**Robot servo motor with hollow output shaft**

**Who and why**
- Builders of small robot arms, legs and turntables need one compact joint motor with its drive electronics and position sensor inside.

**Performance**
- At 16 V: 0.38 N m continuous at 1,550 rpm; 0.70 N m in short peaks, with 104 W at the shaft.
- Supply range 9 to 28 V.
- Endless rotation. Unpowered, it turns freely by hand; no holding brake.
- Absolute position within a turn at power-up, in steps of 0.01° or finer.
- Carries 153 N at the output face, along the axis or sideways.

**Size and mass**
- At most 55 mm across, 38 mm high and 200 g.

**Must fit**
- Output: four M3 screws on a 25 mm circle; six M2.5 on a 44 mm circle, one opposite pair in line with two of the M3. A 12.7 mm spigot, H7 fit, up to 18 mm long. No cables pass through.
- Rear: four M2.5 screws on a 20 mm square, into the customer's frame.
- One plug for power and CAN, removable with the motor on its frame.
- Address set without opening the housing.

**Environment**
- Dry indoor air up to 35 °C, light dust.
- The smallest frame is a 100 x 100 mm aluminium plate.

**Volume and cost**
- 1,500 a year.
- Making cost at most €90, bought parts included. Tooling must pay back within the first year.
- Processes and suppliers are open.

## Design

**What the joint has to do**

The continuous point is 0.38 N m at 162 rad/s, or 62 W. The peak is 0.70 N m, and 104 W at that torque means 149 rad/s. The 153 N side load acts at the output face, so the bearings see a moment as well. Heat has one good way out: the rear face, into the customer's plate.

**No gear, and the rotor outside**

A 10:1 gear would cut the motor's torque to 0.04 N m, but the motor would run at 15,500 rpm and its inertia would feel a hundred times larger at the output. That spoils free turning by hand. I drive directly.

Direct drive needs a large air-gap radius. With the rotor outside, the stator can be 43.4 mm across. An inner rotor in the full 55 mm has a smaller gap radius but more room for copper, so it could reach a similar torque. Its slots open inward, though, and unless the core is split, every coil must be wound by needle inside the bore. With the rotor outside the slots open outward and a plain flyer winds them. That serves the cost aim, and the motor stays at 49 mm diameter and 33 mm height.

**Poles, teeth and turns**

There are 28 magnets around 24 teeth. Each tooth carries nine turns of 0.58 mm wire, and eight coils in series make a phase. A phase links 3.06 mWb, so torque per ampere is 1.5 x 14 x 0.00306 = 0.064 N m. Rated torque takes 5.9 A amplitude and peak torque 10.9 A.

At rated speed the back-EMF is 14 x 0.00306 x 162 = 6.9 V. The warm winding adds about 1.5 V. The total of 8.4 V is under the 9.2 V that a clean sine gets from 16 V; full modulation gets 10.2 V. Ten turns of 0.55 mm wire would save current at the same copper loss, but at peak torque they would need 7.1 + 3.2 = 10.3 V, more than even full modulation gives.

The stack is 42 sheets of 0.35 mm silicon steel. That makes 63,000 identical sheets a year, which suits a progressive die. Epoxy fused onto the stack insulates the slots, and the coils are wound directly on the teeth.

**Closing the magnetic circuit**

The gap is 0.3 mm and the magnets are 1.35 mm thick. They sit in a steel ring with a 1.08 mm wall, turned from tube. An aluminium ring would be lighter but would not carry the flux from pole to pole.

The ring is bonded over the aluminium cap's spigot. The cap grows more when hot: 11.6e-6 x 100 K x 210 GPa gives 244 MPa in the ring as an upper bound, under the steel's 355 MPa. The lower half of the spigot is a crown of 28 teeth that spaces the magnets and takes their torque.

**Bearings inside the stator**

A single crossed-roller bearing could hold the side load's moment, but costs more than two catalogue ball bearings. Two ball bearings fit inside the stator's tube, 12.5 mm apart between centres. With 153 N at the face, 8.5 mm above the front bearing's centre, the front one carries 153 x 21 / 12.5 = 257 N and the rear 104 N.

The front bearing is a 17 x 26 x 5. Its bore leaves a 2.1 mm shaft wall round the spigot bore. The same size won't do at the rear, because bearings enter there between the mounting posts, which leave 23.3 mm. A 15 x 21 x 4 passes.

The front outer ring is bonded against a shoulder and locates the rotor. The rear one slides under a wave washer with 13 N, which takes out play. A brass nut at 4 N m clamps both inner rings and a spacer with 4 / (0.2 x 0.014) = 1.4 kN. In the thinnest length of shaft, 15 mm outside and 12.72 inside, clamping and bending add up to about 35 MPa, which 6061-T6, with a yield strength of about 240 MPa, carries easily.

**The sensor closes the bore**

A ring-shaped encoder would leave the shaft open right through, but no cable needs that and it costs more. A disc magnet in the shaft's end, 0.7 mm above a chip at the board's centre, serves the cost aim. The spigot bore is therefore blind, 21.5 mm deep.

**Housings from bar**

Die-casting tools for base, cap and cover might cost €40,000, or €27 a motor in the first year, and seats and threads would still be machined. I turn and mill all three from 6061 bar and anodise them. The base's tube and front bearing seat are cut in one chucking, as are both journals, the spigot and the encoder magnet's seat, because a 0.3 mm gap leaves little for run-out.

The frame screws pull on four posts in the base, whose shoulders press the cover flat onto the frame for heat. The cap gives the M3 screws 4.5 mm of thread. They may enter 5 mm at most, which leaves 0.5 mm to the tube below. The rim holes are blind and take 2.5 mm of screw.

**Board, wires and plug**

The four-layer board is 1.2 mm thick and carries the bridge, controller, encoder and CAN. A soft pad, squeezed from 3.5 to 3.0 mm, takes the transistors' heat into the cover. The transistors are rated 60 V and the supply capacitors 100 V.

No wire moves. The long links between coils lie in four lanes on a laser-cut polyester disc under the stator. Three phase leads and a thermistor pair drop through sleeved holes into slots at the board's edge, so no internal plugs are needed.

The six-pin socket doubles each supply pole. At peak the supply gives 144 W / 16 V = 9 A, or 4.5 A a pin. With a warm winding I estimate up to 4.9 A, against 5 A. The notch is 17.5 mm wide for a 15.95 mm socket, so thin tweezers reach the side latches.

**Assembly and service**

1. Bond and insulate the stack, wind it, link the coils and varnish.
2. Fit pin, front bearing, sleeves and disc to the base, then lower the stator on with its leads fed through.
3. Bond ring, pole magnets and encoder magnet to the cap.
4. Push the rotor in on a guide, against the magnets' pull.
5. From the rear, fit spacer, washer, rear bearing and nut.
6. Lay the leads into the board, screw it down, solder, and close the cover.

The cover's two screws stand off the centre line, so it cannot be screwed on reversed. For service, the cover comes off, the five leads are unsoldered, board and nut come out from the rear, and then the rotor pushes out.

**Check against the brief**

The controller asked for below is not in the model yet, and holds up its release.

- Size: met, 49 mm across of the 55 allowed and 33 mm high of 38.
- Mass: met. A sum by pieces gives 182 g, slightly more than the 175 g specified but under 200 g.
- 0.38 N m at 1,550 rpm: to be tested. The voltage sum closes with a clean sine, at 8.4 V of 9.2 V, but leaves out winding reactance.
- 0.70 N m and 104 W: to be tested. A warm winding needs 6.4 + 2.9 = 9.3 V before reactance; full modulation gives 10.2 V. Reactance adds at right angles, so it may take up to √(10.2² - 9.3²) = 4.2 V.
- 35 °C on the smallest plate: missed at full torque. With about 19 W of loss I estimate the housing 50 K above the air, which puts the controller at its 80 °C limit in 25 °C air. At 35 °C expect about 0.33 N m, or fit a larger frame. For 0.38 N m there, the controller must be a type that may run at 80 + 10 = 90 °C, and the winding and the board's other parts have to be checked 10 K hotter.
- Touch: safe only out of reach. At 75 °C, or 85 °C with that controller, the bare housing burns a hand. A laser marks the hot-surface sign, 6 mm high, in the anodising on two sides of the base, and the manual must tell builders to keep both motor and plate out of reach, as the smallest plate gets nearly as hot.
- 9 to 28 V: met by component ratings, which allow 7.4 to 32 V, with less speed at low voltage. The surge from live plugging is to be tested.
- 153 N: to be tested. The 257 N and 104 N must be checked against the chosen bearings' ratings. An outward pull hangs on the front ring's glue, at 153 N / (π x 26 x 5 mm²) = 0.4 MPa, and above the 13 N preload it takes up that bearing's clearance.
- Endless turning, no brake: met. Free turning by hand: to be tested, as the magnets pull on the teeth.
- Position steps: met, 360° / 2^18 = 0.0014° against 0.01°. Accuracy depends on calibration.
- Screw patterns and spigot: met, with four M3 on 25 mm and six M2.5 on 44 mm, one pair in line, and four M2.5 on a 20 mm square. The spigot's bore is cut at 12.72 mm, which anodising closes to 12.71 mm, the middle of H7, and its 21.5 mm depth takes the 18 mm spigot.
- Plug: removal met, though it needs tweezers. Its current isn't shown to pass: 4.9 A of 5 A a pin is an estimate, so the peak has to be measured with a warm winding. The contact rating must be confirmed before ordering.
- Address: met, by a switch behind a window in the cover. The window faces the frame, so set it before mounting.
- Light dust: to be tested. A lip stands behind the running gap, but there are no seals beyond the bearing shields.
- €90: not costed. Prices of all parts, machining and assembly have to be summed before release. Bar-turned housings, catalogue bearings, the end-of-shaft sensor and direct soldering serve it.
- 1,500 a year: the processes suit it; the payback of the lamination die is not costed. Before it is ordered, its price must be set against what it saves in a year over laser-cut sheets.

design.py (build123d, millimetres) builds the pieces and their assembly, and ends with product, the parts list, where each made piece names the folder of its shop programs. Its other words: bodies: what moves as one, the first standing still; joins: how the copies of a body hold; joints: a tree, each at 0 in the pose drawn; flexible: thin and springy; cables: drawn only; order: each copy with the way it comes from, and how far; show: about six seconds of the product at work; stands: false if it is held, hung or bolted down; mounted: what a wall, door or bench holds; in_place: wound, tied or threaded where it sits; carries: the load of its use; yearly: how many are made in a year; spec: the ratings, loads, sizes and flows of such a product; drives: what moves each axis; tools: tool points with their payload.

FILE: design.py
"""Hollow-shaft robot servo motor, 49 mm: gearless outer rotor, 24 teeth, 28 poles, 9 turns, encoder and CAN driver inside."""

import math

from build123d import *


# Housing. Names that end in _Z are heights above the rear face.
OUTER_D = 49
HEIGHT = 33
COVER_H = 3
BASE_TOP_Z = 10.5
RUNNING_GAP = 0.5
RING_Z = BASE_TOP_Z + RUNNING_GAP
RING_D = OUTER_D - 0.04  # flush with the cap once it is coated
RIM_Z = 30
LEAD_IN = 0.3
EDGE = 0.1  # broken edges at the seams and round the tapped holes
COAT_ALLOWANCE = 0.01  # anodising closes a bore by this much
NOTCH_W = 17.5
NOTCH_BACK = 18
CORNER_R = 2.75

# Threads: major diameter, pitch
M2, M2_5, M3, M14_FINE = (2, 0.4), (2.5, 0.45), (3, 0.5), (14, 0.5)
M2_CLEAR_D = 2.2
DRILL_POINT = 118
THREAD_RUN_OUT = 0.8  # tap drill beyond a blind thread

# Output face
ROTOR_ANGLE = 101
CAP_CHAMFER = 0.8
PILOT_D = 12.71  # middle of 12.7 H7, for a 1/2 inch spigot; the encoder magnet closes the bore's floor
BORE_D = PILOT_D + COAT_ALLOWANCE
BORE_DEPTH = 21.5
LIP_D = 7
OUTPUT_PCD, OUTPUT_HOLES = 25, 4  # M3 through; a screw may enter 5 at most, which leaves 0.5 to the base's tube
RIM_PCD, RIM_HOLES = 44, 6  # M2.5
RIM_DEPTH = 2.5  # the most that a screw may enter; a floor keeps screws and chips from the magnets

# Bearings: bore, outside, width, outside of the inner ring, inside of the outer ring
# The shaft nut clamps both inner rings and the spacer against the hub. The front outer ring is bonded and locates the rotor;
# the rear one, which stands still, slides under the wave washer.
FRONT_BEARING = (17, 26, 5, 19.9, 24)  # 6803
REAR_BEARING = (15, 21, 4, 17, 19.2)  # 6702
FRONT_BEARING_Z, REAR_BEARING_Z = 22, 10
BEARING_PLAY = 0.02  # in the base: room for glue in the front seat, and a G7 sliding fit in the rear one, which is anodised
SHIELD_SET_BACK, SHIELD_GAP, BEARING_CHAMFER = 0.3, 0.1, 0.2
HUB_Z = FRONT_BEARING_Z + FRONT_BEARING[2]
SPACER_Z = REAR_BEARING_Z + REAR_BEARING[2]
SPACER_BORE, SPACER_D, SPACER_HEAD_D, SPACER_HEAD_H = 15.1, 17, 19, 2  # each end touches an inner ring only
WAVE_ID, WAVE_OD, WAVE_T, WAVE_FREE, WAVE_ROOM, WAVES = 18.2, 20.7, 0.25, 1.5, 0.9, 3  # 13 N of preload, 7 to 18 over all tolerances
REAR_SHOULDER_Z = SPACER_Z + WAVE_ROOM
NUT_AF, NUT_H = 16, 2.5  # tightened to 4 N m, it clamps with 1.4 kN
NUT_Z = REAR_BEARING_Z - NUT_H

# Underside of the cap and its shaft
CAP_PLATE = 1.5
LAND_Z = 28.5  # face of the boss, which gives the M3 threads 1.5 d, and of the land that the magnets end on
HUB_D, BOSS_D, LAND_D = 19.2, 30, 40.7
CROWN_BORE = 44.4  # the spigot runs on down to HUB_Z as a crown, with a tooth between each two magnets
FRONT_JOURNAL_D, REAR_JOURNAL_D = FRONT_BEARING[0], REAR_BEARING[0]  # j6: a push fit cold, 0.01 tighter at 80 C
JOURNAL_STEP_Z = FRONT_BEARING_Z + 0.2  # inside the front ring, clear of the spacer
RELIEF_D, RELIEF_W, RELIEF_Z = 13.3, 1.1, 9.3  # behind the nut's thread; it ends inside the rear ring
SHAFT_END_Z = 7.3  # 0.5 above the capacitors under it
ENCODER_MAGNET_D, ENCODER_MAGNET_H, ENCODER_MAGNET_Z = 8, 2.5, 6.8
LIP_Z = ENCODER_MAGNET_Z + ENCODER_MAGNET_H
GLUE_PLAY = 0.05  # on the diameter of stack and encoder magnet, and behind each pole magnet
MAGNET_SEAT_D = ENCODER_MAGNET_D + GLUE_PLAY

# Magnetic circuit
POLES, TEETH = 28, 24
STATOR_D, STATOR_BORE = 43.4, 28
AIR_GAP = 0.3
MAGNET_T, MAGNET_W, MAGNET_L = 1.35, 3.5, 15
RING_BORE = STATOR_D + 2 * (AIR_GAP + MAGNET_T + GLUE_PLAY)
SPIGOT_D = RING_BORE - 0.04  # bonded slip fit: at 120 C the aluminium strains the ring by 245 MPa at most
POCKET_W = MAGNET_W + 0.1
SHEET_T, SHEETS = 0.35, 42  # 15 high with their coats and bonding varnish
STACK_Z = 12.9  # leaves about 0.5 between that height and the cap
STACK_L = SHEETS * SHEET_T
TOOTH_W, TOOTH_ROOT, TOOTH_NECK = 1.8, 15.3, 20.7
SLOT_MOUTH_W, SLOT_MOUTH_R, SLOT_CORNER_R = 1.4, 21.2, 0.2
TOOTH_PITCH = 360 / TEETH
STATOR_ANGLE = 140.5  # first tooth and keyway: puts the phase leads over their pads
PIN_D, PIN_L, PIN_CHAMFER, PIN_PROUD, PIN_Z = 2, 4, 0.2, 0.5, 18
PIN_HOLE_D = PIN_D - 0.02  # press fit of twice IT7
KEYWAY_W, KEYWAY_DEPTH = 2.1, 0.6

# Winding
# The 72 turns of a phase link 3.06 mWb: 0.064 N m an ampere of amplitude, and 2,270 rpm unloaded at 16 V and full modulation.
# 2.9 m of wire a phase give 0.38 ohm between leads.
WINDING = "cCBbaACcbBAa" * 2  # phase of each tooth; a capital takes its current in at the coil's start
FIRST_TOOTH = {"A": 4, "B": 3, "C": 0}
WIRE_D, WIRE_PITCH, WIRE_BEND_R = 0.58, 0.63, 0.8  # the pitch includes the enamel
SLOT_COAT, COAT_MASK = 0.12, 0.2  # epoxy on the teeth; the bore, the seat and the rim stay bare
END_TURN = 0.8  # wire's centre beyond the stack
# Both layers are wound from the root outward, so that no turn has to pass the one before it.
TURNS = [(k, 0) for k in range(7)] + [(k, 1) for k in (4, 5)]  # place along the tooth, layer
COIL_FINISH = (6, 1)
# The links between the coils lie side by side on the insulating disc, each in one of four lanes; none touches another.
LANE_RADII = (21.4, 20.55, 19.7, 18.5)
LINK_BEND_R, RAMP_L = 1.6, 2.2
DISC_T, DISC_PLAY = 0.25, 0.2
STAR_W, STAR_L, STAR_WALL, STAR_R = 2.8, 5, 0.3, 17.5  # closed sleeve over the star point, under the first tooth
SENSOR_LEAD_D = 0.4
SLEEVE_BORE, SLEEVE_L = 2.4, 2
THERMISTOR_D, THERMISTOR_L, THERMISTOR_TOOTH = 1.2, 2, 22

# Inside of the base
TUBE_D = STATOR_BORE - GLUE_PLAY
TUBE_BORE, TUBE_LAND_D, TUBE_LAND_Z, TUBE_END_Z = 24.4, 19.4, 16, 27.5
FRONT_SEAT_D, REAR_SEAT_D = FRONT_BEARING[1] + BEARING_PLAY, REAR_BEARING[1] + BEARING_PLAY + COAT_ALLOWANCE
NUT_ROOM_D = 23  # takes a 16 mm socket
STACK_SHOULDER_D = 30.2
RECESS_D, RECESS_Z = 44.4, 9.5
DISC_TOP_Z = RECESS_Z + DISC_T
LINK_Z = 10.1  # centre of the wires that lie on the disc
DUST_LIP_D, DUST_LIP_Z = 46, 11.6  # stands inside the rotor ring, behind the running gap
CEILING_Z = 8.3
MOUNT_SQUARE, MOUNT_DEPTH, POST_D = 20, 8, 5  # 4 x M2.5
# The cover's whole face lies on the frame: the posts' tips locate it and end short, and their shoulders clamp it under the mounting screws.
POST_TIP_D, POST_Z = 3.8, 0.2
POST_SHOULDER_Z = 0.98  # meets the cover's floor 0.02 before the rims meet, so that the screws don't bend the base
RIB_W = POST_D
LEAD_HOLE_D, SENSOR_HOLE_R = 3, 16.8
COVER_SCREW_SPAN, COVER_SCREW_L, COVER_THREAD_DEPTH = 43, 6, 4
COVER_SCREW_ANGLE = 5  # both screws stand off the centre line, away from the notch: the cover screws on one way only

# Driver board
BOARD_D, BOARD_FLAT, BOARD_FRONT, BOARD_T, BOARD_PLAY = 44, 19, 19.9, 1.2, 0.4
BOARD_TOP_Z = 5
BOARD_Z = BOARD_TOP_Z - BOARD_T
BOARD_POST_HOLE_D = 5.6
BOARD_SCREW_PCD, BOARD_SCREW_L = 38.4, 5
# Each lead is laid sideways into a plated slot that is open to the board's edge.
PHASE_PAD_X, PHASE_PAD_PITCH, PHASE_SLOT_W = -17.8, 4.6, 1.2
PHASE_PADS = {phase: (PHASE_PAD_X, k * PHASE_PAD_PITCH) for phase, k in zip("ABC", (-1, 0, 1))}
SLOTTED_FLAT = 18.5  # the two flats with slots stand back, so that their solder stays 0.9 from the wall
SENSOR_PAD_Y, SENSOR_SLOT_W = 17.8, 1
SENSOR_PADS = [(x, SENSOR_PAD_Y) for x in (-8.4, -6.2)]
CHIP_L, CHIP_W, CHIP_H, CHIP_SPAN, CHIP_PITCH = 5, 4.4, 1.1, 6.4, 0.65  # TSSOP-16, 0.7 under the encoder magnet
SOCKET_W, SOCKET_L, SOCKET_H, SOCKET_PITCH, SOCKET_PINS = 15.95, 7.6, 2, 2, 6  # Molex Pico-Lock 2.0
# Its side latches are released with flat tweezers, tips 0.5 thick, through the notch on both sides of the plug.
SOCKET_Y = -15.8
SWITCH_W, SWITCH_L, SWITCH_H, SWITCH_SPAN, SWITCH_PITCH, SWITCH_WAYS = 5.4, 6.9, 2.3, 8.4, 1.27, 4
SWITCH_Y = 12.5
FET_X, SHUNT_X, SHUNT_SHIFT = -13.5, -9, 0.3  # the bridge has a row of transistors and shunt behind each phase pad
FET_SIZE, SHUNT_SIZE = (3.3, 3.3, 0.9), (3.2, 1.6, 0.6)  # SON 3.3 and 1206

# Rear cover
COVER_FLOOR, COVER_WALL, COVER_CHAMFER = 1, 1.2, 0.5
COVER_POST_HOLE_D = 4
WINDOW_W, WINDOW_L, WINDOW_R = 6.4, 7.8, 1.5
COUNTERSINK_D = 4.5

# Thermal pad, in a recess of the cover under the bridge: the board squeezes it by 0.5 and the low-side transistors bed in it
GAP_PAD_W, GAP_PAD_L, GAP_PAD_T, GAP_PAD_R = 9, 14, 3.5, 1.5
GAP_PAD_X, GAP_PAD_Z, GAP_PAD_PLAY = (FET_X + SHUNT_X) / 2, 0.8, 0.15

ON_FLOOR = (Align.CENTER, Align.CENTER, Align.MIN)


def polar(r, angle):
    return r * math.cos(math.radians(angle)), r * math.sin(math.radians(angle))


def bolt_circle(d, count, start=0):
    return [polar(d / 2, start + k * 360 / count) for k in range(count)]


def tooth(k):
    """Frame of a tooth: x along it, z = 0 at the foot of the stack."""
    return Location((0, 0, STACK_Z), (0, 0, STATOR_ANGLE + k * TOOTH_PITCH))


def wire_place(place, layer):
    """Centre of the wire in a turn: along the tooth, beside it, and beyond the ends of the stack."""
    lift = SLOT_COAT + WIRE_D / 2
    return TOOTH_ROOT + (place + 0.7) * WIRE_PITCH, TOOTH_W / 2 + lift + layer * WIRE_PITCH, END_TURN + layer * WIRE_PITCH


OUTPUT_POINTS = bolt_circle(OUTPUT_PCD, OUTPUT_HOLES)
RIM_POINTS = bolt_circle(RIM_PCD, RIM_HOLES)
POST_POINTS = bolt_circle(MOUNT_SQUARE * math.sqrt(2), 4, 45)
BOARD_SCREW_POINTS = bolt_circle(BOARD_SCREW_PCD, 4, 45)
COVER_SCREW_POINTS = [polar(COVER_SCREW_SPAN / 2, angle) for angle in (COVER_SCREW_ANGLE, 180 - COVER_SCREW_ANGLE)]
EDGE_SLOTS = [(pad, 180, PHASE_SLOT_W) for pad in PHASE_PADS.values()] + [(pad, 90, SENSOR_SLOT_W) for pad in SENSOR_PADS]  # inner end, way out, width
STAR_H = STACK_Z - wire_place(*COIL_FINISH)[2] - WIRE_D / 2 - DISC_TOP_Z
STAR_PLACE = tooth(0) * Location((STAR_R, -STAR_L / 2, DISC_TOP_Z + STAR_H / 2 - STACK_Z), (-90, 0, 0))
THERMISTOR_PLACE = tooth(THERMISTOR_TOOTH) * Pos(wire_place(1, 0)[0], 0, -END_TURN - WIRE_D / 2 - THERMISTOR_L)
SENSOR_HOLE = polar(SENSOR_HOLE_R, STATOR_ANGLE + THERMISTOR_TOOTH * TOOTH_PITCH)
LEAD_HOLE_POINTS = [*PHASE_PADS.values(), SENSOR_HOLE]

# Turned profiles as (diameter, height), each from the end at which it is cut.
CAP_SHAFT_SIDE = [
    (RELIEF_D, SHAFT_END_Z), (M14_FINE[0], SHAFT_END_Z + LEAD_IN), (M14_FINE[0], RELIEF_Z + RELIEF_W),
    (REAR_JOURNAL_D - LEAD_IN, RELIEF_Z + RELIEF_W), (REAR_JOURNAL_D, RELIEF_Z + RELIEF_W + LEAD_IN), (REAR_JOURNAL_D, JOURNAL_STEP_Z),
    (FRONT_JOURNAL_D - LEAD_IN, JOURNAL_STEP_Z), (FRONT_JOURNAL_D, JOURNAL_STEP_Z + LEAD_IN), (FRONT_JOURNAL_D, HUB_Z),
    (SPIGOT_D - LEAD_IN, HUB_Z), (SPIGOT_D, HUB_Z + LEAD_IN), (SPIGOT_D, RIM_Z), (OUTER_D - 2 * EDGE, RIM_Z), (OUTER_D, RIM_Z + EDGE)]
CAP_EDGE = [(OUTER_D - 2 * CAP_CHAMFER, HEIGHT), (OUTER_D, HEIGHT - CAP_CHAMFER)]
CAP_BORE = [(BORE_D + 2 * CAP_CHAMFER, HEIGHT), (BORE_D, HEIGHT - CAP_CHAMFER), (BORE_D, HEIGHT - BORE_DEPTH)]
CAP_MAGNET_SEAT = [
    (MAGNET_SEAT_D + 2 * LEAD_IN, SHAFT_END_Z), (MAGNET_SEAT_D, SHAFT_END_Z + LEAD_IN), (MAGNET_SEAT_D, LIP_Z),
    (LIP_D, LIP_Z), (LIP_D, HEIGHT - BORE_DEPTH)]
RING_OUTSIDE = [(RING_D - 2 * EDGE, RIM_Z), (RING_D, RIM_Z - EDGE), (RING_D, RING_Z + EDGE), (RING_D - 2 * EDGE, RING_Z)]
RING_INSIDE = [(RING_BORE + 2 * LEAD_IN, RIM_Z), (RING_BORE, RIM_Z - LEAD_IN), (RING_BORE, RING_Z + LEAD_IN), (RING_BORE + 2 * LEAD_IN, RING_Z)]
SPACER_OUTSIDE = [
    (SPACER_D - 2 * EDGE, SPACER_Z), (SPACER_D, SPACER_Z + EDGE), (SPACER_D, FRONT_BEARING_Z - 2 * SPACER_HEAD_H),
    (SPACER_HEAD_D, FRONT_BEARING_Z - SPACER_HEAD_H), (SPACER_HEAD_D, FRONT_BEARING_Z - EDGE), (SPACER_HEAD_D - 2 * EDGE, FRONT_BEARING_Z)]
SPACER_INSIDE = [(SPACER_BORE + 2 * EDGE, SPACER_Z), (SPACER_BORE, SPACER_Z + EDGE), (SPACER_BORE, FRONT_BEARING_Z - LEAD_IN), (SPACER_BORE + 2 * LEAD_IN, FRONT_BEARING_Z)]
NUT_CHAMFER = [(SPACER_D, REAR_BEARING_Z), (SPACER_HEAD_D, REAR_BEARING_Z - LEAD_IN)]
BASE_OUTSIDE = [
    (TUBE_D - 2 * LEAD_IN, TUBE_END_Z), (TUBE_D, TUBE_END_Z - LEAD_IN), (TUBE_D, STACK_Z), (STACK_SHOULDER_D, STACK_Z), (STACK_SHOULDER_D, DUST_LIP_Z),
    (DUST_LIP_D, DUST_LIP_Z), (DUST_LIP_D, BASE_TOP_Z), (OUTER_D - 2 * EDGE, BASE_TOP_Z), (OUTER_D, BASE_TOP_Z - EDGE),
    (OUTER_D, COVER_H + EDGE), (OUTER_D - 2 * EDGE, COVER_H)]
BASE_FRONT_SEAT = [
    (FRONT_SEAT_D + 2 * LEAD_IN, TUBE_END_Z), (FRONT_SEAT_D, TUBE_END_Z - LEAD_IN), (FRONT_SEAT_D, FRONT_BEARING_Z),
    (TUBE_BORE, FRONT_BEARING_Z), (TUBE_BORE, TUBE_LAND_Z), (TUBE_LAND_D, TUBE_LAND_Z)]
BASE_REAR_SEAT = [
    (NUT_ROOM_D, COVER_H), (NUT_ROOM_D, REAR_BEARING_Z), (REAR_SEAT_D + 2 * LEAD_IN, REAR_BEARING_Z),
    (REAR_SEAT_D, REAR_BEARING_Z + LEAD_IN), (REAR_SEAT_D, REAR_SHOULDER_Z), (TUBE_LAND_D, REAR_SHOULDER_Z)]


def half_section(profile, foot=0):
    """A turned piece's section in the XZ plane, lowered by the height of its foot."""
    with BuildSketch(Plane.XZ) as section:
        Polygon(*[(d / 2, z - foot) for d, z in profile], align=None)
    return section.sketch


def blind_thread(thread, depth):
    """A blind tapped hole from z = 0 upward, with its tap drill and drill point."""
    d, pitch = thread
    core, end = d - pitch, depth + THREAD_RUN_OUT
    point = core / 2 / math.tan(math.radians(DRILL_POINT / 2))
    with BuildPart() as hole:
        revolve(half_section([(0, 0), (d, 0), (d, depth), (core, depth), (core, end), (0, end + point)]), Axis.Z)
    return hole.part


def board_outline(play=0):
    """Round with four flats; the front flat carries the socket, behind the notch."""
    with BuildSketch() as outline:
        Circle(BOARD_D / 2 + play)
        with Locations((0, (BOARD_FLAT - BOARD_FRONT) / 2)):
            Rectangle(2 * (BOARD_FLAT + play), BOARD_FLAT + BOARD_FRONT + 2 * play, mode=Mode.INTERSECT)
        fillet(outline.vertices(), CORNER_R)
    return outline.sketch


def trimmed_board_outline():
    with BuildSketch() as outline:
        add(board_outline())
        with Locations((-SLOTTED_FLAT, SLOTTED_FLAT)):
            Rectangle(BOARD_D, BOARD_D, align=(Align.MIN, Align.MAX), mode=Mode.INTERSECT)
    return outline.sketch


def base_notch_outline():
    with BuildSketch() as outline:
        with Locations((0, -OUTER_D / 2)):
            Rectangle(NOTCH_W, OUTER_D - 2 * (NOTCH_BACK - CORNER_R))
    return outline.sketch


def cover_notch_outline():
    with BuildSketch() as outline:
        with Locations((0, -OUTER_D / 2)):
            RectangleRounded(NOTCH_W, OUTER_D - 2 * NOTCH_BACK, CORNER_R)
    return outline.sketch


def parts_room_outline():
    """The room above the board, between the four ribs that it is screwed to."""
    with BuildSketch() as outline:
        with Locations((0, (BOARD_FLAT - BOARD_FRONT) / 2)):
            Rectangle(2 * (BOARD_FLAT + BOARD_PLAY), BOARD_FLAT + BOARD_FRONT + 2 * BOARD_PLAY)
        with PolarLocations(MOUNT_SQUARE / math.sqrt(2) + OUTER_D / 4, 4, 45):
            SlotCenterToCenter(OUTER_D / 2, RIB_W, mode=Mode.SUBTRACT)
        fillet(outline.vertices().filter_by(lambda v: math.hypot(v.X, v.Y) > BOARD_FLAT), CORNER_R)
    return outline.sketch


def cover_pocket_outline():
    with BuildSketch() as outline:
        add(board_outline(BOARD_PLAY))
        with Locations((0, COVER_WALL - NOTCH_BACK)):
            Rectangle(OUTER_D, OUTER_D, align=(Align.CENTER, Align.MAX), mode=Mode.SUBTRACT)
        fillet(outline.vertices().group_by(Axis.Y)[0], CORNER_R)
    return outline.sketch


def window_outline():
    with BuildSketch() as outline:
        with Locations((0, SWITCH_Y)):
            RectangleRounded(WINDOW_W, WINDOW_L, WINDOW_R)
    return outline.sketch


def gap_pad_outline(play=0):
    with BuildSketch() as outline:
        RectangleRounded(GAP_PAD_W + 2 * play, GAP_PAD_L + 2 * play, GAP_PAD_R + play)
    return outline.sketch


def pad_recess_outline():
    return Pos(GAP_PAD_X, 0) * gap_pad_outline(GAP_PAD_PLAY)


def disc_outline():
    """Covers the floor of the recess; the thermistor's sleeve stands in a notch of its inner edge."""
    with BuildSketch() as outline:
        Circle((RECESS_D - DISC_PLAY) / 2)
        Circle((STACK_SHOULDER_D + DISC_PLAY) / 2, mode=Mode.SUBTRACT)
        with Locations(*PHASE_PADS.values()):
            Circle((LEAD_HOLE_D + DISC_PLAY) / 2, mode=Mode.SUBTRACT)
        SlotCenterPoint(Vector(SENSOR_HOLE) / 2, SENSOR_HOLE, LEAD_HOLE_D + DISC_PLAY, mode=Mode.SUBTRACT)
    return outline.sketch


def slot_corners():
    """One stator slot about +x; its mouth runs out past the rim."""
    flank = [Vector(x, TOOTH_W / 2).rotate(Axis.Z, -TOOTH_PITCH / 2) for x in (TOOTH_ROOT, TOOTH_NECK)]
    side = [(p.X, p.Y) for p in flank] + [(x, -SLOT_MOUTH_W / 2) for x in (SLOT_MOUTH_R, STATOR_D / 2 + 2 * SHEET_T)]
    return side + [(x, -y) for x, y in reversed(side)]


def slot_outline(lining=0):
    with BuildSketch() as slot:
        Polygon(*slot_corners(), align=None)
        fillet(slot.vertices(), SLOT_CORNER_R)
        if lining:
            offset(amount=-lining)
    return slot.sketch


def coil_corners():
    """Corners of the wire's centre line, from start to finish. It steps to the next turn along one flank,
    and runs back for the second layer across the top of the stack, where that layer then rides over it."""
    corners = []
    for (place, layer), (next_place, next_layer) in zip(TURNS, TURNS[1:] + [COIL_FINISH]):
        x, y, end = wire_place(place, layer)
        next_x, next_y, next_end = wire_place(next_place, next_layer)
        top, step = STACK_L + next_end + layer * WIRE_PITCH, (1 + next_layer - layer) * WIRE_PITCH
        corners += [(x, y, -end), (x, y, top), (next_x - step, -next_y, top), (next_x, -next_y, -next_end)]
    return [(*corners[0][:2], 0), *corners[1:-1], (*corners[-1][:2], 0)]


def make_rotor_cap():
    with BuildPart() as cap:
        revolve(half_section(CAP_SHAFT_SIDE + CAP_EDGE[::-1] + CAP_BORE + CAP_MAGNET_SEAT[::-1], SHAFT_END_Z), Axis.Z)
        with BuildSketch(Plane.XY.offset(RELIEF_Z - SHAFT_END_Z)):  # thread relief
            Circle(HUB_D / 2)
            Circle(RELIEF_D / 2, mode=Mode.SUBTRACT)
        extrude(amount=RELIEF_W, mode=Mode.SUBTRACT)
        with BuildSketch(Plane.XY.offset(HUB_Z - SHAFT_END_Z)):  # clears bearing and stator, and takes the magnets' ends
            Circle(CROWN_BORE / 2)
            Circle(HUB_D / 2, mode=Mode.SUBTRACT)
            with PolarLocations(CROWN_BORE / 2, POLES):
                Rectangle(POCKET_W, POCKET_W)
        extrude(amount=LAND_Z - HUB_Z, mode=Mode.SUBTRACT)
        with BuildSketch(Plane.XY.offset(LAND_Z - SHAFT_END_Z)):  # room for the coil ends
            Circle(LAND_D / 2)
            Circle(BOSS_D / 2, mode=Mode.SUBTRACT)
        extrude(amount=HEIGHT - CAP_PLATE - LAND_Z, mode=Mode.SUBTRACT)
        with Locations(Plane.XY.offset(HEIGHT - SHAFT_END_Z)):
            with Locations(*OUTPUT_POINTS):
                Hole(M3[0] / 2)
            with Locations(*RIM_POINTS):
                add(blind_thread(M2_5, RIM_DEPTH), rotation=(180, 0, 0), mode=Mode.SUBTRACT)
        chamfer(cap.edges().group_by(Axis.Z)[-1].filter_by(lambda edge: edge.radius < M3[0]), EDGE)
    return cap.part


def make_bearing_spacer():
    with BuildPart() as spacer:
        revolve(half_section(SPACER_OUTSIDE + SPACER_INSIDE[::-1], SPACER_Z), Axis.Z)
    return spacer.part


def make_shaft_nut():
    with BuildPart() as nut:
        with BuildSketch():
            RegularPolygon(NUT_AF / 2, 6, major_radius=False)
        extrude(amount=NUT_H)
        revolve(half_section([*NUT_CHAMFER, (SPACER_HEAD_D, REAR_BEARING_Z)], NUT_Z), Axis.Z, mode=Mode.SUBTRACT)  # the corners clear the shield
        Hole(M14_FINE[0] / 2)
    return nut.part


def make_insulating_disc():
    with BuildPart() as disc:
        extrude(disc_outline(), DISC_T)
    return disc.part


def make_rotor_ring():
    with BuildPart() as ring:
        revolve(half_section(RING_OUTSIDE + RING_INSIDE[::-1], RING_Z), Axis.Z)
    return ring.part


def make_base():
    with BuildPart() as base:
        revolve(half_section(BASE_OUTSIDE + BASE_REAR_SEAT + BASE_FRONT_SEAT[::-1]), Axis.Z)
        with BuildSketch(Plane.XY.offset(RECESS_Z)):  # room for the links between the coils
            Circle(RECESS_D / 2)
            Circle(STACK_SHOULDER_D / 2, mode=Mode.SUBTRACT)
        extrude(amount=DUST_LIP_Z - RECESS_Z, mode=Mode.SUBTRACT)
        extrude(board_outline(BOARD_PLAY), BOARD_TOP_Z, mode=Mode.SUBTRACT)
        extrude(parts_room_outline(), CEILING_Z, mode=Mode.SUBTRACT)
        extrude(base_notch_outline(), CEILING_Z, mode=Mode.SUBTRACT)
        with BuildSketch(Plane.XY.offset(POST_SHOULDER_Z)):  # mounting posts, through the board
            with Locations(*POST_POINTS):
                Circle(POST_D / 2)
        extrude(amount=BOARD_TOP_Z - POST_SHOULDER_Z)
        with BuildSketch(Plane.XY.offset(POST_Z)):  # their tips, in the cover
            with Locations(*POST_POINTS):
                Circle(POST_TIP_D / 2)
        extrude(amount=POST_SHOULDER_Z - POST_Z)
        chamfer(base.edges().group_by(Axis.Z)[0], LEAD_IN)
        with Locations(*POST_POINTS):
            add(blind_thread(M2_5, MOUNT_DEPTH), mode=Mode.SUBTRACT)
        with Locations(*[(x, y, COVER_H) for x, y in COVER_SCREW_POINTS]):
            add(blind_thread(M2, COVER_THREAD_DEPTH), mode=Mode.SUBTRACT)
        with Locations(*BOARD_SCREW_POINTS):
            Hole(M2[0] / 2)
        chamfer(base.edges(Select.LAST).filter_by(GeomType.CIRCLE).group_by(Axis.Z)[-1], EDGE)  # no burr under the insulating disc
        with Locations(*LEAD_HOLE_POINTS):
            Cylinder(LEAD_HOLE_D / 2, RECESS_Z, align=ON_FLOOR, mode=Mode.SUBTRACT)
        with Locations(Rot(0, 0, STATOR_ANGLE) * Location((0, 0, PIN_Z), (0, 90, 0))):  # reamed for the stator pin
            Cylinder(PIN_HOLE_D / 2, TUBE_D, align=ON_FLOOR, mode=Mode.SUBTRACT)
    return base.part


def make_rear_cover():
    with BuildPart() as cover:
        Cylinder(OUTER_D / 2, COVER_H, align=ON_FLOOR)
        chamfer(cover.edges().sort_by(Axis.Z)[0], COVER_CHAMFER)
        chamfer(cover.edges().sort_by(Axis.Z)[-1], EDGE)
        extrude(Pos(0, 0, COVER_FLOOR) * cover_pocket_outline(), COVER_H, mode=Mode.SUBTRACT)
        extrude(Pos(0, 0, GAP_PAD_Z) * pad_recess_outline(), COVER_H, mode=Mode.SUBTRACT)
        extrude(cover_notch_outline(), COVER_H, mode=Mode.SUBTRACT)
        extrude(window_outline(), COVER_H, mode=Mode.SUBTRACT)
        with Locations(*POST_POINTS):
            Hole(COVER_POST_HOLE_D / 2)
        with Locations(*[Location((x, y, 0), (180, 0, 0)) for x, y in COVER_SCREW_POINTS]):
            CounterSinkHole(M2_CLEAR_D / 2, COUNTERSINK_D / 2, counter_sink_angle=90)
    return cover.part


def make_stator_lamination():
    with BuildPart() as lamination:
        with BuildSketch():
            Circle(STATOR_D / 2)
            Circle(STATOR_BORE / 2, mode=Mode.SUBTRACT)
            with PolarLocations(0, TEETH, TOOTH_PITCH / 2):
                add(slot_outline(), mode=Mode.SUBTRACT)
            with Locations((STATOR_BORE / 2, 0)):
                RectangleRounded(2 * KEYWAY_DEPTH, KEYWAY_W, SLOT_CORNER_R, mode=Mode.SUBTRACT)
        extrude(amount=SHEET_T)
    return lamination.part


def make_stator_coil():
    corners = coil_corners()
    with BuildPart() as coil:
        with BuildLine() as wire:
            FilletPolyline(*corners, radius=WIRE_BEND_R)
        with BuildSketch(Plane(corners[0])):
            Circle(WIRE_D / 2)
        sweep(path=wire.wire())
    return coil.part


def make_driver_board():
    with BuildPart() as board:
        extrude(trimmed_board_outline(), BOARD_T)
        with Locations(*POST_POINTS):
            Hole(BOARD_POST_HOLE_D / 2)
        with Locations(*BOARD_SCREW_POINTS):
            Hole(M2_CLEAR_D / 2)
        with BuildSketch():
            for pad, way, width in EDGE_SLOTS:
                SlotCenterPoint(Vector(pad) + polar(2 * width, way), pad, width)
        extrude(amount=BOARD_T, mode=Mode.SUBTRACT)
    return board.part


# Bought pieces

def make_slot_insulation():
    """Epoxy resin, fused onto the bonded stack: it lines the slots and covers both ends of the teeth."""
    with BuildPart() as coat:
        with BuildSketch(Plane.XY.offset(-SLOT_COAT)):
            Circle(STATOR_D / 2 - COAT_MASK)
            Circle(STACK_SHOULDER_D / 2, mode=Mode.SUBTRACT)
            with PolarLocations(0, TEETH, TOOTH_PITCH / 2):
                add(slot_outline(SLOT_COAT), mode=Mode.SUBTRACT)
        extrude(amount=STACK_L + 2 * SLOT_COAT)
        with BuildSketch():
            Circle(STATOR_D / 2)
            with PolarLocations(0, TEETH, TOOTH_PITCH / 2):
                add(slot_outline(), mode=Mode.SUBTRACT)
        extrude(amount=STACK_L, mode=Mode.SUBTRACT)
    return coat.part


def make_pole_magnet():
    face_r = STATOR_D / 2 + AIR_GAP
    with BuildPart() as magnet:
        with BuildSketch():
            with Locations((-face_r, 0)):
                Circle(face_r + MAGNET_T)
                Circle(face_r, mode=Mode.SUBTRACT)
            Rectangle(4 * MAGNET_T, MAGNET_W, mode=Mode.INTERSECT)
        extrude(amount=MAGNET_L)
    return magnet.part


def make_encoder_magnet():
    with BuildPart() as magnet:
        Cylinder(ENCODER_MAGNET_D / 2, ENCODER_MAGNET_H, align=ON_FLOOR)
        chamfer(magnet.edges().filter_by(GeomType.CIRCLE), EDGE)
    return magnet.part


def make_inner_ring(bearing):
    bore, _, width, land, _ = bearing
    with BuildPart() as ring:
        Cylinder(land / 2, width, align=ON_FLOOR)
        Hole(bore / 2)
        chamfer(ring.edges().filter_by(GeomType.CIRCLE).group_by(SortBy.RADIUS)[0], BEARING_CHAMFER)
    return ring.part


def make_outer_ring(bearing):
    """The outer ring; balls, cage and shields are one solid with it"""
    _, outside, width, inner_land, land = bearing
    shield, low, high = inner_land + 2 * SHIELD_GAP, SHIELD_SET_BACK, width - SHIELD_SET_BACK
    with BuildPart() as ring:
        revolve(half_section([(land, 0), (outside, 0), (outside, width), (land, width), (land, high), (shield, high), (shield, low), (land, low)]), Axis.Z)
        chamfer(ring.edges().filter_by(GeomType.CIRCLE).group_by(SortBy.RADIUS)[-1], BEARING_CHAMFER)
    return ring.part


def make_wave_washer():
    """At its free height, 0.6 more than its room between the base's shoulder and the rear outer ring."""
    rise = (WAVE_FREE - WAVE_T) / 2
    with BuildLine() as rims:
        for d in (WAVE_ID, WAVE_OD):
            Spline(*[(*polar(d / 2, a), rise * math.cos(math.radians(WAVES * a)) - WAVE_T / 2) for a in range(0, 360, 15)], periodic=True)
    with BuildPart() as washer:
        add(Solid.extrude(Face.make_surface_from_curves(*rims.edges()), (0, 0, WAVE_T)))
    return washer.part


def make_star_sleeve():
    """Shrunk flat over the three soldered ends."""
    with BuildPart() as sleeve:
        with BuildSketch():
            SlotOverall(STAR_W, STAR_H)
        extrude(amount=STAR_L)
        with BuildSketch():
            SlotOverall(STAR_W - 2 * STAR_WALL, STAR_H - 2 * STAR_WALL)
        extrude(amount=STAR_L - 2 * STAR_WALL, mode=Mode.SUBTRACT)
    return sleeve.part


def make_stator_pin():
    with BuildPart() as pin:
        Cylinder(PIN_D / 2, PIN_L, align=ON_FLOOR)
        chamfer(pin.edges().filter_by(GeomType.CIRCLE), PIN_CHAMFER)
    return pin.part


def make_thermistor():
    with BuildPart() as bead:
        Cylinder(THERMISTOR_D / 2, THERMISTOR_L, align=ON_FLOOR)
        fillet(bead.edges().filter_by(GeomType.CIRCLE), EDGE)
    return bead.part


def make_lead_sleeve():
    with BuildPart() as sleeve:
        Cylinder(LEAD_HOLE_D / 2, SLEEVE_L, align=ON_FLOOR)
        Hole(SLEEVE_BORE / 2)
    return sleeve.part


def make_thermal_pad():
    """A flat sheet at its free thickness, with the dents that the transistors and shunts press into it."""
    with BuildPart() as pad:
        extrude(gap_pad_outline(), GAP_PAD_T)
        for x, shift, size in ((FET_X, 0, FET_SIZE), (SHUNT_X, SHUNT_SHIFT, SHUNT_SIZE)):
            with Locations(*[(x - GAP_PAD_X, y + shift, GAP_PAD_T - size[2]) for _, y in PHASE_PADS.values()]):
                Box(*size, align=ON_FLOOR, mode=Mode.SUBTRACT)
    return pad.part


def make_encoder_chip():
    lead_w, lead_h, leads_a_side = 0.25, 0.3, 8
    with BuildPart() as chip:
        Box(CHIP_L, CHIP_W, CHIP_H, align=ON_FLOOR)
        with GridLocations(CHIP_PITCH, 0, leads_a_side, 1):
            Box(lead_w, CHIP_SPAN, lead_h, align=ON_FLOOR)
    return chip.part


def make_socket():
    """Its mouth faces -y."""
    mouth_w, mouth_l, wall, pin_w, pin_h, tail_l = 13.6, 5.6, 0.3, 0.6, 0.7, 0.4
    with BuildPart() as socket:
        Box(SOCKET_W, SOCKET_L, SOCKET_H, align=ON_FLOOR)
        with Locations((0, (mouth_l - SOCKET_L) / 2, wall)):
            Box(mouth_w, mouth_l, SOCKET_H - 2 * wall, align=ON_FLOOR, mode=Mode.SUBTRACT)
            with Locations((mouth_w / 2, 0)):
                Box(2 * pin_h, mouth_l, pin_h, align=ON_FLOOR)
        with Locations((0, 2 * tail_l)):
            with GridLocations(SOCKET_PITCH, 0, SOCKET_PINS, 1):
                Box(pin_w, SOCKET_L - 2 * tail_l, wall + pin_h, align=ON_FLOOR)
    return socket.part


def make_address_switch():
    lead_w, lead_h, slot_l, slider, slot_depth = 0.4, 0.3, 2.4, 0.8, 0.5
    with BuildPart() as switch:
        Box(SWITCH_W, SWITCH_L, SWITCH_H, align=ON_FLOOR)
        with GridLocations(0, SWITCH_PITCH, 1, SWITCH_WAYS):
            Box(SWITCH_SPAN, lead_w, lead_h, align=ON_FLOOR)
        with BuildSketch(Plane.XY.offset(SWITCH_H)):
            with GridLocations(0, SWITCH_PITCH, 1, SWITCH_WAYS):
                Rectangle(slot_l, slider)
                Rectangle(slider, slider, align=(Align.MIN, Align.CENTER), mode=Mode.SUBTRACT)
        extrude(amount=-slot_depth, mode=Mode.SUBTRACT)
    return switch.part


def make_board_screw():
    head_d, head_h, recess_l, recess_w = 4, 1.6, 2, 0.5  # ISO 7045 M2
    with BuildPart() as screw:
        revolve(half_section([(0, -BOARD_SCREW_L), (M2[0], -BOARD_SCREW_L), (M2[0], 0), (head_d, 0), (head_d, head_h), (0, head_h)]), Axis.Z)
        fillet(screw.edges().filter_by(GeomType.CIRCLE).sort_by(Axis.Z)[-1], head_h / 2)
        with BuildSketch(Plane.XY.offset(head_h)):
            Rectangle(recess_l, recess_w)
            Rectangle(recess_w, recess_l)
        extrude(amount=-head_h / 2, mode=Mode.SUBTRACT)
    return screw.part


def make_cover_screw():
    head_d, key, key_depth = 4.48, 1.3, 0.9  # ISO 10642 M2
    with BuildPart() as screw:
        revolve(half_section([(0, -COVER_SCREW_L), (M2[0], -COVER_SCREW_L), (M2[0], (M2[0] - head_d) / 2), (head_d, 0), (0, 0)]), Axis.Z)
        with BuildSketch():
            RegularPolygon(key / 2, 6, major_radius=False)
        extrude(amount=-key_depth, mode=Mode.SUBTRACT)
    return screw.part


# Wiring

UP, DOWN = [0, 0, 1], [0, 0, -1]


def coil_ends(k):
    """Start and finish of the coil on tooth k."""
    corners = coil_corners()
    return [(tooth(k) * Pos(corner)).position for corner in (corners[0], corners[-1])]


def phase_pairs(phase):
    """The four pairs of neighbouring teeth of a phase, from its lead to the star point.
    The current enters a pair at the first coil's finish, crosses from start to start, and leaves at the second coil's finish."""
    entries = [k % TEETH for k in range(FIRST_TOOTH[phase], FIRST_TOOTH[phase] + TEETH) if WINDING[k % TEETH] == phase.lower()]
    return [(k, k - 1 if k % 2 else k + 1) for k in entries]


def cable(d, finish, way):
    return {"d": d, "finish": finish, "through": [["stator", list(point), list(heading)] for point, heading in way]}


def angle_of(point):
    return math.degrees(math.atan2(point.Y, point.X))


def ramp(end, r):
    """From a coil's finish down to the bend into the lane of radius r, leaning out over the lanes between."""
    lean, outward = r - math.hypot(end.X, end.Y), Vector(end.X, end.Y).normalized()
    knee = Vector(end.X, end.Y, LINK_Z + LINK_BEND_R) + outward * max(lean, 0) / 3
    return [(end, Vector(DOWN)), (knee, (outward * max(lean, lean / 3) + Vector(DOWN) * LINK_BEND_R).normalized())]


def lane(r, a, b):
    """Anticlockwise along the disc, from a bend after point a to a bend before point b."""
    turn_in = math.degrees(RAMP_L / r)
    first, span = angle_of(a) + turn_in, (angle_of(b) - angle_of(a)) % 360 - 2 * turn_in
    steps = math.ceil(span / TOOTH_PITCH)
    return [((*polar(r, angle), LINK_Z), (*polar(1, angle + 90), 0)) for angle in (first + span * k / steps for k in range(steps + 1))]


def link(k, goal):
    """From the finish of the coil on tooth k along its lane toward a goal; also gives the lane's radius."""
    end, r = coil_ends(k)[1], LANE_RADII[k // 2 % len(LANE_RADII)]
    return ramp(end, r) + lane(r, end, goal), r


def lead(k, hole):
    """From the finish of the coil on tooth k to its sleeve, along the disc if that is far off, and straight down into the board."""
    end = coil_ends(k)[1]
    way = ramp(end, math.hypot(end.X, end.Y))
    if math.hypot(hole.X - end.X, hole.Y - end.Y) > 2 * RAMP_L:
        way += lane(LANE_RADII[2], end, hole)[:-1]
        over = Vector(hole.X, hole.Y, LINK_Z)
        heading = (over - way[-1][0]).normalized()
        way.append((over - heading * LINK_BEND_R, heading))
    return way + [((hole.X, hole.Y, z), DOWN) for z in (CEILING_Z, BOARD_Z)]


def wiring():
    ways = []
    for side, (phase, pad) in zip((-1, 0, 1), PHASE_PADS.items()):
        pairs = phase_pairs(phase)
        ways.append(lead(pairs[0][0], Vector(pad)))
        for first, second in pairs:
            a, b = coil_ends(first)[0], coil_ends(second)[0]
            ways.append([(a, DOWN), ((a + b) / 2 - Vector(0, 0, (b - a).length / 2), (b - a).normalized()), (b, UP)])
        for (_, left), (entered, _) in zip(pairs, pairs[1:]):
            end = coil_ends(entered)[1]
            way, r = link(left, end)
            ways.append(way + [(point, -heading) for point, heading in reversed(ramp(end, r))])
        before, mouth, tip = ((STAR_PLACE * Pos(side * STAR_W / 4, 0, z)).position for z in (-RAMP_L, 0, STAR_L - 3 * STAR_WALL))
        ways.append(link(pairs[-1][1], before)[0] + [(point, (tip - mouth).normalized()) for point in (mouth, tip)])
    cables = [cable(WIRE_D, "copper", way) for way in ways]
    for side, pad in zip((1, -1), SENSOR_PADS):
        foot = (THERMISTOR_PLACE * Pos(0, side * THERMISTOR_D / 4, 0)).position
        cables.append(cable(SENSOR_LEAD_D, "white plastic", [(foot, DOWN), ((foot.X, foot.Y, CEILING_Z), DOWN), ((*pad, BOARD_TOP_Z), DOWN), ((*pad, BOARD_Z), DOWN)]))
    return cables

if __name__ == "__main__":
    lamination, coil, pole_magnet = make_stator_lamination(), make_stator_coil(), make_pole_magnet()
    board_screw, cover_screw, sleeve = make_board_screw(), make_cover_screw(), make_lead_sleeve()
    rotor = Rot(0, 0, ROTOR_ANGLE)
    assembly = Compound(children=[
        Location((0, 0, 0)) * make_base(),  # Base-1
        Location((0, 0, 0)) * make_rear_cover(),  # Rear cover-1
        Location((GAP_PAD_X, 0, GAP_PAD_Z)) * make_thermal_pad(),  # Thermal pad-1
        *[Location((x, y, 0), (180, 0, 0)) * cover_screw for x, y in COVER_SCREW_POINTS],  # Cover screw
        Location((0, 0, BOARD_Z)) * make_driver_board(),  # Driver board-1
        *[Location((x, y, BOARD_Z), (180, 0, 0)) * board_screw for x, y in BOARD_SCREW_POINTS],  # Board screw
        Location((0, 0, BOARD_TOP_Z)) * make_encoder_chip(),  # Encoder chip-1
        Location((0, SOCKET_Y, BOARD_TOP_Z)) * make_socket(),  # Socket-1
        Location((0, SWITCH_Y, BOARD_Z), (180, 0, 0)) * make_address_switch(),  # Address switch-1
        Rot(0, 0, STATOR_ANGLE) * Location((STATOR_BORE / 2 + PIN_PROUD - PIN_L, 0, PIN_Z), (0, 90, 0)) * make_stator_pin(),  # Stator pin-1
        *[tooth(0) * Pos(0, 0, k * SHEET_T) * lamination for k in range(SHEETS)],  # Stator lamination
        tooth(0) * make_slot_insulation(),  # Slot insulation-1
        *[tooth(k) * coil for k in range(TEETH)],  # Stator coil
        THERMISTOR_PLACE * make_thermistor(),  # Thermistor-1
        *[Location((x, y, DISC_TOP_Z - SLEEVE_L)) * sleeve for x, y in LEAD_HOLE_POINTS],  # Lead sleeve
        Location((0, 0, RECESS_Z)) * make_insulating_disc(),  # Insulating disc-1
        STAR_PLACE * make_star_sleeve(),  # Star sleeve-1
        Location((0, 0, FRONT_BEARING_Z)) * make_outer_ring(FRONT_BEARING),  # Front bearing outer ring-1
        Location((0, 0, FRONT_BEARING_Z)) * make_inner_ring(FRONT_BEARING),  # Front bearing inner ring-1
        Location((0, 0, REAR_BEARING_Z)) * make_outer_ring(REAR_BEARING),  # Rear bearing outer ring-1
        Location((0, 0, REAR_BEARING_Z)) * make_inner_ring(REAR_BEARING),  # Rear bearing inner ring-1
        rotor * Pos(0, 0, SHAFT_END_Z) * make_rotor_cap(),  # Rotor cap-1
        rotor * Pos(0, 0, RING_Z) * make_rotor_ring(),  # Rotor ring-1
        *[rotor * Pos(0, 0, LAND_Z - MAGNET_L) * place * pole_magnet for place in PolarLocations(STATOR_D / 2 + AIR_GAP, POLES)],  # Pole magnet
        rotor * Pos(0, 0, ENCODER_MAGNET_Z) * make_encoder_magnet(),  # Encoder magnet-1
        rotor * Pos(0, 0, SPACER_Z) * make_bearing_spacer(),  # Bearing spacer-1
        Location((0, 0, SPACER_Z + WAVE_ROOM / 2)) * make_wave_washer(),  # Wave washer-1
        rotor * Pos(0, 0, NUT_Z) * make_shaft_nut(),  # Shaft nut-1
    ])


def copies(name, count):
    return [f"{name}-{k + 1}" for k in range(count)]


LAMINATIONS, COILS, MAGNETS = copies("Stator lamination", SHEETS), copies("Stator coil", TEETH), copies("Pole magnet", POLES)
SLEEVES = copies("Lead sleeve", len(LEAD_HOLE_POINTS))
ANODISED = {"material": "aluminium 6061-T6", "finish": "#504e59 anodised aluminium"}
REAR_BEARING_NAME = "ball bearing 6702-ZZ 15 x 21 x 4"
SHAFT_THREAD = {"d": M14_FINE[0], "pitch": M14_FINE[1], "from": [0, 0, 0]}

product = {
    "name": "Hollow-shaft robot servo motor, 49 mm",
    "yearly": 1500,
    "pieces": {
        # A laser marks the hot-surface sign (ISO 7010 W017), 6 high, in the coat of the base's side, to the left and right of the plug.
        "Base": {"folder": "base", **ANODISED},
        "Rear cover": {"folder": "rear_cover", **ANODISED},
        "Rotor cap": {"folder": "rotor_cap", **ANODISED, "threads": [{"male": True, **SHAFT_THREAD, "to": [0, 0, RELIEF_Z - SHAFT_END_Z]}]},
        "Bearing spacer": {"folder": "bearing_spacer", "material": "aluminium 6061-T6", "finish": "aluminium"},
        "Shaft nut": {"folder": "shaft_nut", "material": "brass C360", "finish": "brass", "threads": [{"male": False, **SHAFT_THREAD, "to": [0, 0, NUT_H]}]},
        "Insulating disc": {"folder": "insulating_disc", "material": "PET", "finish": "white plastic"},  # electrical polyester film, class B
        "Rotor ring": {"folder": "rotor_ring", "material": "structural steel S355", "finish": "#504e59 paint"},  # E355 tube, electrocoated
        "Stator lamination": {"folder": "stator_lamination", "material": "electrical steel M270-35A", "finish": "steel"},
        # Class H enamelled wire, soft while it is wound and rigid once varnished; a phase is one wire, cut here into coils and links
        "Stator coil": {"folder": "stator_coil", "material": "copper", "finish": "copper", "flexible": True},
        "Driver board": {"folder": "driver_board", "material": "FR4", "finish": "black plastic"},
        "Slot insulation": {"bought": "epoxy resin for slot insulation, class F", "material": "epoxy resin", "finish": "#2f8f5b plastic", "grams": 1.2},
        "Pole magnet": {"bought": "arc magnet N42SH 15 x 3.5 x 1.35, nickel plated", "material": "neodymium", "finish": "nickel", "grams": 0.53},
        "Encoder magnet": {"bought": "disc magnet N35SH 8 x 2.5, diametrically magnetised, nickel plated", "material": "neodymium", "finish": "nickel", "grams": 0.94},
        # Both bearings have C3 clearance, for the warm aluminium shaft.
        "Front bearing outer ring": {"bought": "BEARING 6803", "grams": 4.8},
        "Front bearing inner ring": {"bought": "BEARING 6803", "grams": 2.4},
        "Rear bearing outer ring": {"bought": REAR_BEARING_NAME, "material": "bearing steel 100Cr6", "finish": "steel", "grams": 2.1},
        "Rear bearing inner ring": {"bought": REAR_BEARING_NAME, "material": "bearing steel 100Cr6", "finish": "steel", "grams": 1.3},
        "Wave washer": {"bought": "wave washer 18.2 x 20.7 x 0.25, three waves, free height 1.5", "material": "spring steel", "finish": "steel", "grams": 0.15, "flexible": True},
        "Stator pin": {"bought": "ISO2338 2x4"},
        "Thermistor": {"bought": "NTC thermistor 10k, epoxy bead with two leads", "material": "epoxy", "finish": "black plastic", "grams": 0.02},
        "Lead sleeve": {"bought": "insulating sleeve 3 x 2.4 x 2, glass epoxy", "material": "epoxy", "finish": "black plastic", "grams": 0.01},
        "Star sleeve": {"bought": "heat-shrink end cap 3 x 5, class F", "material": "PVDF", "finish": "black plastic", "grams": 0.02},
        "Encoder chip": {"bought": "magnetic encoder chip MT6835, TSSOP-16, 3.3 V, read at 18 bits", "material": "epoxy", "finish": "black plastic", "grams": 0.06},
        "Socket": {"bought": "connector socket Molex Pico-Lock 205338-0006, 6 pins, 5 A a pin", "material": "PA6", "finish": "black plastic", "grams": 0.4},
        "Address switch": {"bought": "DIP switch DSHP04TS, 4 ways, 24 V 25 mA", "material": "PA6", "finish": "black plastic", "grams": 0.2},
        "Thermal pad": {"bought": f"thermal pad {GAP_PAD_L} x {GAP_PAD_W} x {GAP_PAD_T}, insulating gap filler, 3 W/mK, Shore 00 20", "material": "silicone", "finish": "grey rubber", "grams": 1.3},
        "Board screw": {"bought": f"ISO7045 M2x{BOARD_SCREW_L}"},
        "Cover screw": {"bought": f"ISO10642 M2x{COVER_SCREW_L}", "finish": "blackened steel"},
    },
    "bodies": {
        "stator": ["Base-1"],
        "rotor": ["Rotor cap-1", "Rotor ring-1", *MAGNETS, "Encoder magnet-1", "Front bearing inner ring-1", "Rear bearing inner ring-1", "Bearing spacer-1", "Shaft nut-1"],
    },
    "joins": [
        # The nut and all six screws are set with low-strength threadlocker, which is no join of its own here
        ["Front bearing outer ring-1", "Base-1", "glue"],  # retaining compound, against a shoulder
        ["Stator pin-1", "Base-1", "press"],  # set to height by a recessed punch; it clocks the stack
        *[[name, "Base-1", "glue"] for name in SLEEVES],
        ["Insulating disc-1", "Base-1", "glue"],
        *[[a, b, "glue"] for a, b in zip(LAMINATIONS[1:], LAMINATIONS)],  # bonding varnish
        *[[sheet, "Base-1", "glue"] for sheet in LAMINATIONS],  # retaining compound on the tube
        *[["Slot insulation-1", sheet, "glue"] for sheet in (LAMINATIONS[0], LAMINATIONS[-1])],  # fused onto every sheet
        *[[name, "Slot insulation-1", "glue"] for name in COILS],  # wound tight on the tooth and varnished
        ["Thermistor-1", COILS[THERMISTOR_TOOTH], "glue"],
        ["Star sleeve-1", COILS[0], "glue"],
        *[[name, "Driver board-1", "solder"] for name in ("Encoder chip-1", "Socket-1", "Address switch-1")],
        ["Thermal pad-1", "Rear cover-1", "glue"],  # by its adhesive face
        ["Rotor ring-1", "Rotor cap-1", "glue"],  # epoxy on spigot, crown and shoulder; the crown's teeth take the torque from the magnets
        *[[name, "Rotor ring-1", "glue"] for name in MAGNETS],  # north and south inward in turn, each in its pocket of the crown
        ["Encoder magnet-1", "Rotor cap-1", "glue"],
    ],
    "joints": [{"name": "output", "type": "hinge", "on": "stator", "moves": "rotor", "at": [0, 0, HUB_Z], "axis": UP}],
    "drives": [{"joint": "output", "by": [LAMINATIONS[SHEETS // 2], "Rotor ring-1"], "rated": 0.38, "peak": 0.7, "speed": 9300, "brake": False}],  # 1,550 rpm at rated torque
    "tools": [{"on": "Rotor cap-1", "at": [0, 0, HEIGHT], "payload_kg": 15.6}],
    "carries": [{"on": ["Rotor cap-1"], "newtons": 153}],
    # In use four screws (0.3 N m) in the posts clamp the rear face, with thermal paste, to a metal frame, which shares the 19 W of rated loss with the air:
    # on a 100 x 100 aluminium plate the housing runs 50 K warm. U1 lowers the current from 120 C in the winding or 80 C on its own chip.
    # The bridge's heat goes through the thermal pad (8 K/W) into the cover.
    "stands": False, "mounted": ["Base-1"],
    # Rails:
    #   VM    from the host through socket pins 1 and 2, back through 3 and 4: 7.4 to 32 V; at 16 V, 4.9 A rated and 9 A at peak power.
    #         The host's supply has the fuse (10 A) and takes back the braking energy. If it can't, U1's comparator on VSENSE opens
    #         the bridge at 35 V and the rotor coasts. D1 and D4 hold a plug-in surge under 58 V; the capacitors on VM bear 100 V.
    #   +3V3  from the step-down converter U5: 3.3 V, 0.6 A, for controller, encoder, transceiver and thermistor
    # Motor:      bridge Q1 to Q6 (60 V, 35 A) under gate driver U2, amplitude 5.9 A rated and 11 A peak; the winding wire runs
    #             from pads J2 to J4 through the sleeves, over eight coils a phase, to a soldered star point
    # Encoder:    chip U3 on the board under the shaft's magnet, by SPI to controller U1
    # Thermistor: two leads from pads J5 and J6, to an analogue input of U1
    # Bus:        CAN on socket pins 5 and 6, transceiver U4
    # There is no brake, fan or stop button: the host brakes the motor by command, or lets it coast by cutting VM.
    "cables": wiring(),  # the copper ones are enamelled and varnished, and the links are bedded in silicone on the disc
    "order": [
        {"put": ["Base-1"]},
        {"put": ["Stator pin-1"], "from": [*polar(1, STATOR_ANGLE), 0], "travel": 15},
        {"put": ["Front bearing outer ring-1", "Front bearing inner ring-1"], "from": UP, "travel": 10},
        {"put": SLEEVES, "from": DOWN, "travel": 12},
        {"put": ["Insulating disc-1"], "from": UP, "travel": 25},  # the sleeves clock it
        {"group": "wound stator", "steps": [
            {"put": LAMINATIONS[:1]},
            *[{"put": [sheet], "from": UP, "travel": 5} for sheet in LAMINATIONS[1:]],
            {"put": ["Slot insulation-1"], "in_place": "poured"},  # sprayed on as powder and fused
            *[{"put": [name], "in_place": "wound"} for name in COILS],
            {"put": ["Thermistor-1", "Star sleeve-1"], "from": DOWN, "travel": 5},
        ]},
        {"put": ["@wound stator"], "from": UP, "travel": 25},  # its five leads, left 50 long, are fed through the sleeves first, in sight
        {"group": "rotor", "steps": [
            {"put": ["Rotor cap-1"]},
            {"put": ["Rotor ring-1"], "from": DOWN, "travel": 30},
            {"put": MAGNETS, "from": DOWN, "travel": 25},
            {"put": ["Encoder magnet-1"], "from": DOWN, "travel": 10},
        ]},
        {"put": ["@rotor"], "from": UP, "travel": 30},  # on a guide, against the magnets' pull; a tube backs the front inner ring
        {"put": ["Bearing spacer-1"], "from": DOWN, "travel": 25},
        {"put": ["Wave washer-1"], "from": DOWN, "travel": 20},
        {"put": ["Rear bearing outer ring-1", "Rear bearing inner ring-1"], "from": DOWN, "travel": 20},  # pushed by its inner ring, its seat greased
        {"put": ["Shaft nut-1"], "from": DOWN, "travel": 15},  # the rotor is held by its output holes
        {"group": "driver", "steps": [
            {"put": ["Driver board-1"]},
            {"put": ["Encoder chip-1", "Socket-1"], "from": UP, "travel": 5},
            {"put": ["Address switch-1"], "from": DOWN, "travel": 5},
        ]},
        {"put": ["@driver"], "from": DOWN, "travel": 15},  # the leads are laid into its open slots outside the base, and it slides in along them
        {"put": copies("Board screw", len(BOARD_SCREW_POINTS)), "from": DOWN, "travel": 15},  # then the leads are soldered from the rear and trimmed, and U1 is programmed
        {"group": "cover", "steps": [
            {"put": ["Rear cover-1"]},
            {"put": ["Thermal pad-1"], "from": UP, "travel": 5},
        ]},
        {"put": ["@cover"], "from": DOWN, "travel": 10},
        {"put": copies("Cover screw", len(COVER_SCREW_POINTS)), "from": DOWN, "travel": 10},
    ],
    "show": [
        {"move": {"output": 90}, "seconds": 1},
        {"move": {"output": -45}, "seconds": 1},
        {"move": {"output": 180}, "seconds": 1.2},
        {"move": {"output": 720}, "seconds": 3, "steady": True},
    ],
    "spec": {
        "size": [OUTER_D, OUTER_D, HEIGHT], "grams": 175, "volts": 16, "watts": 104,  # peak power at the shaft; it then draws 144 W
        "mates": [["Rotor cap-1", f"PCD {OUTPUT_PCD}"], ["Rotor cap-1", f"PCD {RIM_PCD}"], ["Base-1", f"holes {MOUNT_SQUARE}"]],
        "loads": [{"on": "Rotor cap-1", "newtons": 153, "way": [1, 0, 0], "at": [0, 0, HEIGHT]}, {"joint": "output", "newton_metres": 0.7}],
    },
}
